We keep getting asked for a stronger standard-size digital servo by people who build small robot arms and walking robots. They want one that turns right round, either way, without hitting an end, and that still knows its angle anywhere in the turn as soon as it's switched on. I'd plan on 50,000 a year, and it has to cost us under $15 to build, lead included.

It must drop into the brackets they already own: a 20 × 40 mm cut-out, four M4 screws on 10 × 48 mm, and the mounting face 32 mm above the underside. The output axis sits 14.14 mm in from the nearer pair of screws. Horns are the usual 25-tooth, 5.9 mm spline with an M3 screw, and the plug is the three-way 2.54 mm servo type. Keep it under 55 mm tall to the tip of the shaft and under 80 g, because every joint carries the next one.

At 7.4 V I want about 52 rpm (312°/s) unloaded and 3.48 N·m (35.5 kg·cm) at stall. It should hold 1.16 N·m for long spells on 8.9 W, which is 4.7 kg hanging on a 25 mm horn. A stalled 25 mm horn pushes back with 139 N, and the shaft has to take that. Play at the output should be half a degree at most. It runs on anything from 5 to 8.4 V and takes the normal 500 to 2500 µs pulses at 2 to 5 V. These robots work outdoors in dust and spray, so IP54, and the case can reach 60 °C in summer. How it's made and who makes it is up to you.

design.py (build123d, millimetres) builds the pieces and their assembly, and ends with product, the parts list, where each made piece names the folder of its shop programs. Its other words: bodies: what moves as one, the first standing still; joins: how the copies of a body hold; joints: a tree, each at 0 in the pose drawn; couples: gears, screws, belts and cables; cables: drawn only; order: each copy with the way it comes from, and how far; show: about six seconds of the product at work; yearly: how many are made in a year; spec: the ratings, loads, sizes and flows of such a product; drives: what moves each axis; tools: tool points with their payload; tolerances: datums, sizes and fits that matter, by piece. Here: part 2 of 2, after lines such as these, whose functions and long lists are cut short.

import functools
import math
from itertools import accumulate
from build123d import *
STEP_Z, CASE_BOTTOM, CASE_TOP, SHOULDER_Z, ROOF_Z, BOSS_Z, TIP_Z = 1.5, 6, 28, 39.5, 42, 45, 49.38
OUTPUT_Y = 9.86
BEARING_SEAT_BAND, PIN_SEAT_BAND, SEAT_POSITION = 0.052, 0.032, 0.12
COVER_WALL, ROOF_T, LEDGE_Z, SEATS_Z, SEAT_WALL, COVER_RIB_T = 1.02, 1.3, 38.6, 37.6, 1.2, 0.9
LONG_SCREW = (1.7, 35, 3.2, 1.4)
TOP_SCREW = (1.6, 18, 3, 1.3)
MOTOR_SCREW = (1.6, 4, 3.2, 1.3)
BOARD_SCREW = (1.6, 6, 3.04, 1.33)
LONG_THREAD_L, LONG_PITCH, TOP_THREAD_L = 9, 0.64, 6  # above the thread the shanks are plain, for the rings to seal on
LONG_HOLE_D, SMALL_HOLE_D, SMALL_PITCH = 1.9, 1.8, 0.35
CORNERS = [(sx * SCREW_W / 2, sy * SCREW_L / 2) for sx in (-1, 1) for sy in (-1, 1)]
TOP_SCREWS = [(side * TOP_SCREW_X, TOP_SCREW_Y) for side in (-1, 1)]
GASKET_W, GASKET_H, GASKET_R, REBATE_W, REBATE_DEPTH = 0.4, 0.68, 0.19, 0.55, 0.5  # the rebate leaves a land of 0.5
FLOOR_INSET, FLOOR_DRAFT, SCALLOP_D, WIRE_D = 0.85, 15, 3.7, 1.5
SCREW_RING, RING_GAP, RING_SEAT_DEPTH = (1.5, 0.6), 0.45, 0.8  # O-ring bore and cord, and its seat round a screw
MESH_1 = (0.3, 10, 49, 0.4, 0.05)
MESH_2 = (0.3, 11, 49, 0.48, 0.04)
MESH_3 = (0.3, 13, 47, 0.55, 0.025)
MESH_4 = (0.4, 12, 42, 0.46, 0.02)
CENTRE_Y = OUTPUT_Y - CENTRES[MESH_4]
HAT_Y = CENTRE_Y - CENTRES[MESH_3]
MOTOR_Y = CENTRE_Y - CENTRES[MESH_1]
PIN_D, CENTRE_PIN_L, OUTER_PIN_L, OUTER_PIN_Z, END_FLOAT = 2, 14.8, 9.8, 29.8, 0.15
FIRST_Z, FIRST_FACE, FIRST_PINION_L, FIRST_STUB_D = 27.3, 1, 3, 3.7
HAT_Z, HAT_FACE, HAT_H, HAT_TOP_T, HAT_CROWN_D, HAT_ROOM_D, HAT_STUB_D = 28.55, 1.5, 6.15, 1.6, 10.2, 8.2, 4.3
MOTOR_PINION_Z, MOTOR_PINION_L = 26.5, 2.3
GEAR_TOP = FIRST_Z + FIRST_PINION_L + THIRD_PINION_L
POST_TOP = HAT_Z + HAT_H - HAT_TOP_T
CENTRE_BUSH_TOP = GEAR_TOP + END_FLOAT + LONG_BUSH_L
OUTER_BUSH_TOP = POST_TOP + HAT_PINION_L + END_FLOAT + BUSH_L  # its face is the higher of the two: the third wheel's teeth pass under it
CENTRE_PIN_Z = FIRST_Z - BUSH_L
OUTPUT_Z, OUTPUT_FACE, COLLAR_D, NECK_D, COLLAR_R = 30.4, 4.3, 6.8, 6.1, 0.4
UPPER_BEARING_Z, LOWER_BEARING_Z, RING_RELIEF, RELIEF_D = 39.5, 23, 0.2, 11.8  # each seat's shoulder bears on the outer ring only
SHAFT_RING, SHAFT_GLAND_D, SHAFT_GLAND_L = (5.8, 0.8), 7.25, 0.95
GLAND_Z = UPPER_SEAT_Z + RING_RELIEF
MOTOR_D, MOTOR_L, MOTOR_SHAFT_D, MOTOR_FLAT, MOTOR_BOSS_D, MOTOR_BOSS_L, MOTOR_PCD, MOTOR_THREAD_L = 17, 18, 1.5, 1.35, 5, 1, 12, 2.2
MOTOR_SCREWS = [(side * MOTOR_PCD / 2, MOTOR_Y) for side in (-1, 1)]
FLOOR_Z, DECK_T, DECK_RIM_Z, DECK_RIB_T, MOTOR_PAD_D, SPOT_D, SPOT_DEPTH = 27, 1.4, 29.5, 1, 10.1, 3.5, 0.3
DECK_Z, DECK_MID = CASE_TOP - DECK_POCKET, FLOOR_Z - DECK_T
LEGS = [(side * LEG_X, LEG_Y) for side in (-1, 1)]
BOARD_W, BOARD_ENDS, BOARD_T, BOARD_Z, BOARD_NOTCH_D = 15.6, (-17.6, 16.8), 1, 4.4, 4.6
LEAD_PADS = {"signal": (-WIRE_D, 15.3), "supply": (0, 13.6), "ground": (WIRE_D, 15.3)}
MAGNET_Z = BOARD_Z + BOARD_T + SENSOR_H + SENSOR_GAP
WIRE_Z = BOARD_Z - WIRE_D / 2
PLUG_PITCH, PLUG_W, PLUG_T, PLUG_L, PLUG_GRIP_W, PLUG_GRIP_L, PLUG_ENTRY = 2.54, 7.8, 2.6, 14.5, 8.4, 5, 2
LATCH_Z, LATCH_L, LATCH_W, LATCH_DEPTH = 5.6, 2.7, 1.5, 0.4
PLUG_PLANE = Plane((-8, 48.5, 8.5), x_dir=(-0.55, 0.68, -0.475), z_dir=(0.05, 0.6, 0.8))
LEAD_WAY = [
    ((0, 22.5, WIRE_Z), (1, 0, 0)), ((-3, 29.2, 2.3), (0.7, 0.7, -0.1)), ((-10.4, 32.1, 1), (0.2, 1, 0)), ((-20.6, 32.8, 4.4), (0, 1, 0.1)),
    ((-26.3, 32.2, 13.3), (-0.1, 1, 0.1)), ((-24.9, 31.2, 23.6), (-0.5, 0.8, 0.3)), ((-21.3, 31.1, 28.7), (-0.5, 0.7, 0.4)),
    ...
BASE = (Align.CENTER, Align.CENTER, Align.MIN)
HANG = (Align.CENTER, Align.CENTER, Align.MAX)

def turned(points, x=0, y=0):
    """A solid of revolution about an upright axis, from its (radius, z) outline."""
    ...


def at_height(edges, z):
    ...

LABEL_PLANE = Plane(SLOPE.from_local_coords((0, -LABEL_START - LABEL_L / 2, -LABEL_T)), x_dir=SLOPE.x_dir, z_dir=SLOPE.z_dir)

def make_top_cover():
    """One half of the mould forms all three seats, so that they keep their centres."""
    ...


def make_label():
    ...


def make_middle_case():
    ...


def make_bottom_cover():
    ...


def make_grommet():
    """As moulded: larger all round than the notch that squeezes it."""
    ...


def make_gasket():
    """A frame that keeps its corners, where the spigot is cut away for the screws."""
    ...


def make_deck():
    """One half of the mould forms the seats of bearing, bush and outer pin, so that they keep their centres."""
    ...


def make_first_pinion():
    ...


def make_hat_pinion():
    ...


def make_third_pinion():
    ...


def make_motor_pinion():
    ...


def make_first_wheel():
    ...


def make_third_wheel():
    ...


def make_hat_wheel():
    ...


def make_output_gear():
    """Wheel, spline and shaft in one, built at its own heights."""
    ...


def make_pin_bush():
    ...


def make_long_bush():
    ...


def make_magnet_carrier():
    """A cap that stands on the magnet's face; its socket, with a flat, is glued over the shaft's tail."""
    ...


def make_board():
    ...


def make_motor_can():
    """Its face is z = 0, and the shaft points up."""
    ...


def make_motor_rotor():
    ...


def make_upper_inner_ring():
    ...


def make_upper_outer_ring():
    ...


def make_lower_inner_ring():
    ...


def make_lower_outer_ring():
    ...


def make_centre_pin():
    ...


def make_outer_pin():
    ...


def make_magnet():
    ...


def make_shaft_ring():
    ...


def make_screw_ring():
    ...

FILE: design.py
def pan_screw(size, point, tip_r):
    """A pan head with a cross recess; the head bears on z = 0."""
    d, length, head_d, head_h = size
    with BuildPart() as screw:
        Cylinder(head_d / 2, head_h, align=BASE)
        fillet(at_height(screw.edges(), head_h), 0.45 * head_h)
        add(turned([(0, 0), (d / 2, 0), (d / 2, point - length), (tip_r, -length), (0, -length)]))
        for plane in (Plane.XZ, Plane.YZ):
            with BuildSketch(plane):
                Polygon((-0.3 * head_d, head_h), (-0.1 * head_d, 0.3 * head_h), (0.1 * head_d, 0.3 * head_h), (0.3 * head_d, head_h), align=None)
            extrude(amount=0.07 * head_d, both=True, mode=Mode.SUBTRACT)
    return screw.part


def make_long_screw():
    return pan_screw(LONG_SCREW, 1.4, 0.2)


def make_board_screw():
    return pan_screw(BOARD_SCREW, 1.28, 0.16)


def make_top_screw():
    return pan_screw(TOP_SCREW, 0.2, 0.6)


def make_motor_screw():
    return pan_screw(MOTOR_SCREW, 0.2, 0.6)


def make_socket():
    """The wires enter at z = 0 and the pins at the far end; two bevelled edges key it."""
    with BuildPart() as socket:
        Box(PLUG_W, PLUG_T, PLUG_L, align=BASE)
        chamfer(socket.edges().filter_by(Axis.Z).group_by(Axis.Y)[-1], 0.5)
        Box(PLUG_GRIP_W, PLUG_T, PLUG_GRIP_L, align=BASE)
        with GridLocations(PLUG_PITCH, 0, 3, 1):
            Box(1.9, 1.9, PLUG_ENTRY, align=BASE, mode=Mode.SUBTRACT)
            with Locations((0, 0, PLUG_L)):
                Box(0.7, 0.7, 6, align=HANG, mode=Mode.SUBTRACT)
                Box(1.5, 1.5, 0.5, align=HANG, mode=Mode.SUBTRACT)
            with Locations((0, PLUG_T / 2, LATCH_Z + LATCH_L)):
                Box(LATCH_W, 2 * LATCH_DEPTH, 2.4, align=BASE, mode=Mode.SUBTRACT)
        # Behind each contact's window a latch, with a slot on either side
        with Locations((0, PLUG_T / 2, LATCH_Z)), GridLocations(PLUG_PITCH, 0, 4, 1):
            Box(PLUG_PITCH - LATCH_W, 2 * LATCH_DEPTH, LATCH_L + 0.4, align=BASE, mode=Mode.SUBTRACT)
    return socket.part


def wire(name, finish):
    """One wire of the lead, from its pad through the grommet and the coils into its way of the socket."""
    x, y = LEAD_PADS[name]
    lane = x / WIRE_D
    points = [Vector(at) + Vector(across).normalized() * x for at, across in LEAD_WAY] + [PLUG_PLANE.from_local_coords((lane * PLUG_PITCH, 0, 0))]
    run = [0, *accumulate((b - a).length for a, b in zip(points, points[1:]))]
    line = Edge.make_spline(points, [Vector(0, 1, 0), PLUG_PLANE.z_dir], parameters=run, scale=False)
    way = [(Vector(x, y, WIRE_Z), Vector(0, 1, 0)), *((line @ (k / 50), line % (k / 50)) for k in range(51)), (points[-1] + PLUG_PLANE.z_dir * PLUG_ENTRY, PLUG_PLANE.z_dir)]
    return {"d": WIRE_D, "finish": finish, "through": [["frame", [round(v, 2) for v in at], [round(v, 3) for v in along]] for at, along in way]}


# ---- The gears' angles, each with a gap facing its neighbour's tooth
def meshed(angle, teeth, other_teeth, toward):
    return (toward + 180 + (180 + (toward - angle) * teeth) / other_teeth) % (360 / other_teeth)


THIRD_ANGLE = meshed(0, MESH_4[2], MESH_4[1], -90)
HAT_ANGLE = meshed(THIRD_ANGLE, MESH_3[2], MESH_3[1], -90)
FIRST_ANGLE = meshed(HAT_ANGLE, MESH_2[2], MESH_2[1], 90)
ROTOR_ANGLE = meshed(FIRST_ANGLE, MESH_1[2], MESH_1[1], -90)
UPSIDE_DOWN = Location((0, 0, 0), (180, 0, 0))


def place(y, z, angle=0.0):
    return Location((0, y, z), (0, 0, angle))


if __name__ == "__main__":
    bush, gasket, screw_ring = make_pin_bush(), make_gasket(), make_screw_ring()
    long_screw, top_screw, motor_screw, board_screw = make_long_screw(), make_top_screw(), make_motor_screw(), make_board_screw()
    assembly = Compound(children=[
        Location() * make_middle_case(),  # Middle case-1
        Location() * make_top_cover(),  # Top cover-1
        Location() * make_bottom_cover(),  # Bottom cover-1
        Location() * make_deck(),  # Deck-1
        Location() * make_grommet(),  # Grommet-1
        Location(LABEL_PLANE) * make_label(),  # Label-1
        place(0, CASE_TOP - REBATE_DEPTH / 2) * gasket,  # Gasket-1
        place(0, CASE_BOTTOM + REBATE_DEPTH / 2) * gasket,  # Gasket-2
        place(CENTRE_Y, CENTRE_PIN_Z) * bush,  # Pin bush-1
        place(CENTRE_Y, CENTRE_BUSH_TOP) * UPSIDE_DOWN * make_long_bush(),  # Long bush-1
        place(HAT_Y, OUTER_BUSH_TOP) * UPSIDE_DOWN * bush,  # Pin bush-2
        place(CENTRE_Y, CENTRE_PIN_Z) * make_centre_pin(),  # Centre pin-1
        place(HAT_Y, OUTER_PIN_Z) * make_outer_pin(),  # Outer pin-1
        place(MOTOR_Y, DECK_Z) * make_motor_can(),  # Motor can-1
        place(MOTOR_Y, DECK_Z, ROTOR_ANGLE) * make_motor_rotor(),  # Motor rotor-1
        place(MOTOR_Y, MOTOR_PINION_Z, ROTOR_ANGLE) * make_motor_pinion(),  # Motor pinion-1
        place(CENTRE_Y, FIRST_Z, FIRST_ANGLE) * make_first_wheel(),  # First wheel-1
        place(CENTRE_Y, FIRST_Z, FIRST_ANGLE) * make_first_pinion(),  # First pinion-1
        place(HAT_Y, HAT_Z, HAT_ANGLE) * make_hat_wheel(),  # Hat wheel-1
        place(HAT_Y, POST_TOP, HAT_ANGLE) * make_hat_pinion(),  # Hat pinion-1
        place(CENTRE_Y, GEAR_TOP, THIRD_ANGLE) * UPSIDE_DOWN * make_third_wheel(),  # Third wheel-1
        place(CENTRE_Y, GEAR_TOP, THIRD_ANGLE) * UPSIDE_DOWN * make_third_pinion(),  # Third pinion-1
        place(OUTPUT_Y, 0) * make_output_gear(),  # Output gear-1
        place(OUTPUT_Y, LOWER_BEARING_Z) * make_lower_inner_ring(),  # Lower bearing inner ring-1
        place(OUTPUT_Y, LOWER_BEARING_Z) * make_lower_outer_ring(),  # Lower bearing outer ring-1
        place(OUTPUT_Y, UPPER_BEARING_Z) * make_upper_inner_ring(),  # Upper bearing inner ring-1
        place(OUTPUT_Y, UPPER_BEARING_Z) * make_upper_outer_ring(),  # Upper bearing outer ring-1
        place(OUTPUT_Y, GLAND_Z + SHAFT_GLAND_L - SHAFT_RING[1] / 2 - 0.05) * make_shaft_ring(),  # Shaft ring-1
        place(OUTPUT_Y, MAGNET_Z) * make_magnet_carrier(),  # Magnet carrier-1
        place(OUTPUT_Y, MAGNET_Z) * make_magnet(),  # Magnet-1
        place(0, BOARD_Z) * make_board(),  # Board-1
        Location(PLUG_PLANE) * make_socket(),  # Socket-1
        *[Location((x, y, FLOOR_Z - SPOT_DEPTH)) * motor_screw for x, y in MOTOR_SCREWS],  # Motor screw
        *[Location((x, y, BOARD_Z)) * UPSIDE_DOWN * board_screw for x, y in LEGS],  # Board screw
        *[Location((x, y, SHOULDER_Z), (0, 0, 30)) * top_screw for x, y in TOP_SCREWS],  # Top screw
        *[Location((x, y, STEP_Z + RING_SEAT_DEPTH / 2)) * screw_ring for x, y in CORNERS],  # Screw ring
        *[Location((x, y, SHOULDER_Z - RING_SEAT_DEPTH / 2)) * screw_ring for x, y in TOP_SCREWS],  # Screw ring
        *[Location((x, y, STEP_Z)) * UPSIDE_DOWN * long_screw for x, y in CORNERS],  # Long screw
    ])

BLACK, NYLON, GEAR_STEEL = "#25282a plastic", "PA6-GF30", "case-hardening steel 16MnCr5"
UP, DOWN = [0, 0, 1], [0, 0, -1]
MOTOR = "brushed iron-core DC motor 17 x 18, 7.4 V, 14300 rpm, stall 17.5 mNm at 3.9 A"
UPPER = "ball bearing 618/6, open, 6 x 13 x 3.5, greased, static rating 440 N or more"
LOWER = "ball bearing 695ZZ 5 x 13 x 4, greased, static rating 430 N"


def copies(name, count):
    return [f"{name}-{k + 1}" for k in range(count)]


def hinge(name, moves, y):
    return {"name": name, "type": "hinge", "on": "frame", "moves": moves, "at": [0, y, OUTPUT_Z], "axis": UP}


def couple(follows, drive, mesh, between):
    return {"follows": follows, "drive": drive, "ratio": -mesh[2] / mesh[1], "between": between}


def gear_seats(bearing_z, centre_z, outer_z, **outer):
    """The three moulded seats: the bearing's is held to its size, and the pins' to their places from it."""
    return [{"at": [0, OUTPUT_Y, bearing_z], "size": [-BEARING_SEAT_BAND, BEARING_SEAT_BAND]},
            {"at": [0, CENTRE_Y, centre_z], "position": SEAT_POSITION}, {"at": [0, HAT_Y, outer_z], "position": SEAT_POSITION, **outer}]


product = {
    "name": "Digital servo 35 kg cm, 360 degrees, with magnetic encoder",
    "yearly": 50000,
    "pieces": {
        "Top cover": {"folder": "top_cover", "material": NYLON, "finish": BLACK},
        "Bottom cover": {"folder": "bottom_cover", "material": NYLON, "finish": BLACK},
        "Deck": {"folder": "deck", "material": NYLON, "finish": BLACK},
        "Middle case": {"folder": "middle_case", "material": "aluminium 6063-T6", "finish": "#00b4ea anodised aluminium"},
        "Grommet": {"folder": "grommet", "material": "rubber NBR", "finish": "black rubber"},
        "Label": {"folder": "label", "material": "PET", "finish": "#1b1b1d plastic"},
        "Pin bush": {"folder": "pin_bush", "material": "brass C360", "finish": "brass"},  # its knurl is drawn plain
        "Long bush": {"folder": "long_bush", "material": "brass C360", "finish": "brass"},  # its knurl is drawn plain
        "Motor pinion": {"folder": "motor_pinion", "material": "brass C360", "finish": "brass"},
        "First wheel": {"folder": "first_wheel", "material": GEAR_STEEL, "finish": "steel"},
        "First pinion": {"folder": "first_pinion", "material": GEAR_STEEL, "finish": "steel"},
        "Hat wheel": {"folder": "hat_wheel", "material": GEAR_STEEL, "finish": "steel"},
        "Hat pinion": {"folder": "hat_pinion", "material": GEAR_STEEL, "finish": "steel"},
        "Third wheel": {"folder": "third_wheel", "material": GEAR_STEEL, "finish": "steel"},
        "Third pinion": {"folder": "third_pinion", "material": GEAR_STEEL, "finish": "steel"},
        "Output gear": {"folder": "output_gear", "material": GEAR_STEEL, "finish": "nickel"},  # the moulding powder is MIM-8620
        "Magnet carrier": {"folder": "magnet_carrier", "material": "PA6", "finish": "white plastic"},
        "Board": {"folder": "board", "material": "FR4", "finish": "green plastic"},
        "Motor can": {"bought": MOTOR, "material": "steel", "finish": "zinc steel", "grams": 14,
                      "threads": [{"male": False, "d": MOTOR_SCREW[0], "pitch": SMALL_PITCH, "from": [x, 0, 0], "to": [x, 0, -MOTOR_THREAD_L]} for x, _ in MOTOR_SCREWS]},
        "Motor rotor": {"bought": MOTOR, "material": "steel", "finish": "steel", "grams": 5},
        "Upper bearing inner ring": {"bought": UPPER, "material": "steel", "finish": "steel", "grams": 0.5},
        "Upper bearing outer ring": {"bought": UPPER, "material": "steel", "finish": "steel", "grams": 1.4},
        "Lower bearing inner ring": {"bought": LOWER, "material": "steel", "finish": "steel", "grams": 0.6},
        "Lower bearing outer ring": {"bought": LOWER, "material": "steel", "finish": "steel", "grams": 1.7},
        "Centre pin": {"bought": "needle roller 2 x 14.8, hardened to 60 HRC and ground", "material": "bearing steel 100Cr6", "finish": "steel", "grams": 0.36},
        "Outer pin": {"bought": "needle roller DIN 5402 2 x 9.8, hardened to 60 HRC and ground", "material": "bearing steel 100Cr6", "finish": "steel", "grams": 0.24},
        "Magnet": {"bought": "encoder magnet NdFeB N35H, disc 6 x 2.5, diametrically magnetised, nickel-plated", "material": "NdFeB", "finish": "nickel", "grams": 0.53},
        "Socket": {"bought": "JR servo socket, 3 ways at 2.54, crimped on a flat 22 AWG lead, 5 A for seconds, 3 A lasting", "material": "PA6", "finish": "black plastic", "grams": 0.4},
        "Gasket": {"bought": "moulded rectangular case seal NBR 18.7 x 38.7, section 0.4 x 0.68", "material": "rubber NBR", "finish": "black rubber", "grams": 0.04},
        "Shaft ring": {"bought": "ORING 5.8x0.8"},
        "Screw ring": {"bought": "ORING 1.5x0.6"},
        "Long screw": {"bought": "cross-recess pan head tapping screw for plastics 1.7 x 35, part-threaded", "material": "steel", "finish": "blackened steel", "grams": 0.65,
                       "threads": [{"male": True, "d": LONG_SCREW[0], "pitch": -LONG_PITCH, "from": [0, 0, LONG_THREAD_L - LONG_SCREW[1]], "to": [0, 0, -LONG_SCREW[1]]}]},
        "Board screw": {"bought": "TAPPING 1.6x6"},
        "Motor screw": {"bought": "ISO7045 M1.6x4"},  # bought with a locking patch on the thread
        "Top screw": {"bought": "cross-recess pan head screw JIS B 1111 M1.6 x 18, part-threaded, with locking patch", "material": "steel", "finish": "nickel", "grams": 0.3,
                      "threads": [{"male": True, "d": TOP_SCREW[0], "pitch": SMALL_PITCH, "from": [0, 0, TOP_THREAD_L - TOP_SCREW[1]], "to": [0, 0, -TOP_SCREW[1]]}]},
    },
    "bodies": {
        "frame": ["Middle case-1"],
        "output shaft": ["Output gear-1", "Upper bearing inner ring-1", "Lower bearing inner ring-1", "Magnet carrier-1", "Magnet-1"],
        "third gear": ["Third wheel-1", "Third pinion-1"],
        "hat gear": ["Hat wheel-1", "Hat pinion-1"],
        "first gear": ["First wheel-1", "First pinion-1"],
        "rotor": ["Motor rotor-1", "Motor pinion-1"],
    },
    "joins": [
        ["Motor pinion-1", "Motor rotor-1", "press"],
        ["First pinion-1", "First wheel-1", "press"],
        ["Hat pinion-1", "Hat wheel-1", "press"],
        ["Third pinion-1", "Third wheel-1", "press"],
        ["Pin bush-1", "Deck-1", "press"],
        ["Long bush-1", "Top cover-1", "press"],
        ["Pin bush-2", "Top cover-1", "press"],
        ["Outer pin-1", "Deck-1", "press"],
        ["Lower bearing outer ring-1", "Deck-1", "press"],
        ["Upper bearing outer ring-1", "Top cover-1", "press"],
        ["Magnet carrier-1", "Output gear-1", "glue"],
        ["Magnet-1", "Magnet carrier-1", "glue"],
        ["Motor can-1", "Middle case-1", "glue"],
        ["Board-1", "Motor can-1", "solder"],
        ["Label-1", "Top cover-1", "glue"],
    ],
    "joints": [
        {**hinge("output", "output shaft", OUTPUT_Y), "range": [-180, 180]},  # the controller's range: there is no stop pin
        hinge("third gear", "third gear", CENTRE_Y),
        hinge("hat gear", "hat gear", HAT_Y),
        hinge("first gear", "first gear", CENTRE_Y),
        hinge("rotor", "rotor", MOTOR_Y),
    ],
    "couples": [
        couple("third gear", "output", MESH_4, ["Third pinion-1", "Output gear-1"]),
        couple("hat gear", "third gear", MESH_3, ["Hat pinion-1", "Third wheel-1"]),
        couple("first gear", "hat gear", MESH_2, ["First pinion-1", "Hat wheel-1"]),
        couple("rotor", "first gear", MESH_1, ["Motor pinion-1", "First wheel-1"]),
    ],
    "drives": [{"joint": "output", "by": ["Motor can-1", "Motor rotor-1"], "rated": 1.16, "peak": 3.48, "speed": 312, "brake": False}],  # at 7.4 V; the speed is without load
    "tools": [{"on": "Output gear-1", "at": [0, OUTPUT_Y, TIP_Z], "payload_kg": 4.7}],  # it hangs on the user's horn, 25 from a level axis
    # Supply: 5 to 8.4 V from the host, 1.2 A rated and 3.9 A at stall, on the red and the brown wire, through a slow 3 A fuse to the board's planes.
    # Logic: 3.3 V, 20 mA at most, from the board's regulator, for the microcontroller and the angle sensor.
    # Motor: on the board's H-bridge, whose P gates have a push-pull driver; its two tabs are soldered into the board. There is no brake.
    # Current: a shunt under the bridge. The microcontroller cuts each pulse at 4 A, and after 4 s of overload holds the current to the rated 1.2 A.
    # Angle sensor (under the magnet) and thermistor (bedded against the motor's can; above 70 C the drive stops and the bridge's lower transistors short the motor): on the board, read by the microcontroller.
    # Command: pulses of 500 to 2500 microseconds and 2 to 5 V on the orange wire, to the board's input transistor.
    # There is no stop input: the host cuts the supply.
    "cables": [wire("signal", "#f6a01e plastic"), wire("supply", "#e2382b plastic"), wire("ground", "#45241f plastic")],
    "spec": {
        "size": [None, None, TIP_Z],
        "grams": 74,  # without the lead and what is soldered to the board
        "volts": 7.4, "watts": 8.9, "ip": 54,
        "mates": [["Output gear-1", "M3"]],
        "loads": [{"joint": "output", "newton_metres": 3.48},
                  {"on": "Output gear-1", "newtons": 139, "way": [1, 0, 0], "at": [0, OUTPUT_Y, TIP_Z]}],  # stalled on a horn of 25, at the spline's tip
    },
    # Both moulds are tuned to these bands, so that the bearings sit tight and the gears keep their centres
    "tolerances": {
        "Top cover": {"features": gear_seats(SEATS_Z + 1, SEATS_Z + 1, SEATS_Z + 1)},
        "Deck": {"features": gear_seats(FLOOR_Z - 1, FLOOR_Z - 1, POST_TOP - 1, size=[-PIN_SEAT_BAND, PIN_SEAT_BAND])},
    },
    "order": [
        {"group": "first gear", "steps": [{"put": ["First wheel-1"]}, {"put": ["First pinion-1"], "from": UP, "travel": 4}]},
        {"group": "hat gear", "steps": [{"put": ["Hat wheel-1"]}, {"put": ["Hat pinion-1"], "from": UP, "travel": 4}]},  # then lapped and washed
        {"group": "third gear", "steps": [{"put": ["Third wheel-1"]}, {"put": ["Third pinion-1"], "from": DOWN, "travel": 4}]},  # then lapped and washed
        {"group": "motor", "steps": [{"put": ["Motor can-1", "Motor rotor-1"]}, {"put": ["Motor pinion-1"], "from": UP, "travel": 5}]},
        {"group": "encoder", "steps": [{"put": ["Magnet carrier-1"]}, {"put": ["Magnet-1"], "from": DOWN, "travel": 5}]},
        # Each bearing is pressed home by its outer ring while deck and cover lie loose on the press's anvil
        {"group": "cover", "steps": [
            {"put": ["Top cover-1"]},
            {"put": ["Long bush-1", "Pin bush-2"], "from": DOWN, "travel": 15},
            {"put": ["Shaft ring-1"], "from": DOWN, "travel": 18},  # greased
            {"put": ["Upper bearing inner ring-1", "Upper bearing outer ring-1"], "from": DOWN, "travel": 17}]},  # packed with grease
        {"group": "deck", "steps": [
            {"put": ["Deck-1"]},
            {"put": ["Lower bearing inner ring-1", "Lower bearing outer ring-1"], "from": UP, "travel": 12},
            {"put": ["Pin bush-1", "Outer pin-1"], "from": UP, "travel": 12},
            {"put": ["@first gear"], "path": [[0, 3.5, 0], [0, 0, 12]]},  # bore and both ends greased
            {"put": ["Centre pin-1"], "from": UP, "travel": 16},  # greased
            {"put": ["@motor"], "from": DOWN, "travel": 26},
            {"put": copies("Motor screw", 2), "from": UP, "travel": 15}]},
        {"put": ["Middle case-1"]},
        {"put": ["@deck"], "from": UP, "travel": 26},
        {"put": ["@hat gear"], "from": UP, "travel": 12},  # first mesh and outer pin greased beforehand
        {"put": ["Output gear-1"], "from": UP, "travel": 30},  # picked from several tooth thicknesses to match the unit
        {"put": ["@third gear"], "from": UP, "travel": 18},  # then the other three meshes and the thrust faces are greased
        {"put": ["Gasket-1"], "from": UP, "travel": 23},
        {"put": ["@cover"], "from": UP, "travel": 23},  # it slides on by hand: the shaft enters first, then the pins, then the deck's rim
        {"put": ["Screw ring-5", "Screw ring-6"], "from": UP, "travel": 5},
        {"put": copies("Top screw", 2), "from": UP, "travel": 27},
        {"put": ["@encoder"], "from": DOWN, "travel": 14},
        {"put": ["Board-1"], "from": DOWN, "travel": 5},  # with a dab of heat-conducting silicone between thermistor and can
        {"put": copies("Board screw", 2), "from": DOWN, "travel": 7},
        {"put": ["Gasket-2"], "from": DOWN, "travel": 6},
        {"put": ["Grommet-1"], "from": DOWN, "travel": 8},  # it is threaded onto the lead before that is soldered
        {"put": ["Bottom cover-1"], "from": DOWN, "travel": 8},
        {"put": copies("Screw ring", 4), "from": DOWN, "travel": 4},
        {"put": copies("Long screw", 4), "from": DOWN, "travel": 35},
        {"put": ["Label-1"], "from": UP, "travel": 7},
        {"put": ["Socket-1"], "from": [0, 1, 0], "travel": 10},  # it comes crimped on the lead, and so goes in with the board
    ],
    "show": [
        {"move": {"output": 180}, "seconds": 1.2},
        {"move": {"output": -180}, "seconds": 2},
        {"move": {"output": 60}, "seconds": 1.4},
        {"move": {"output": -60}, "seconds": 0.8},
        {"move": {"output": 0}, "seconds": 0.6},
    ],
}
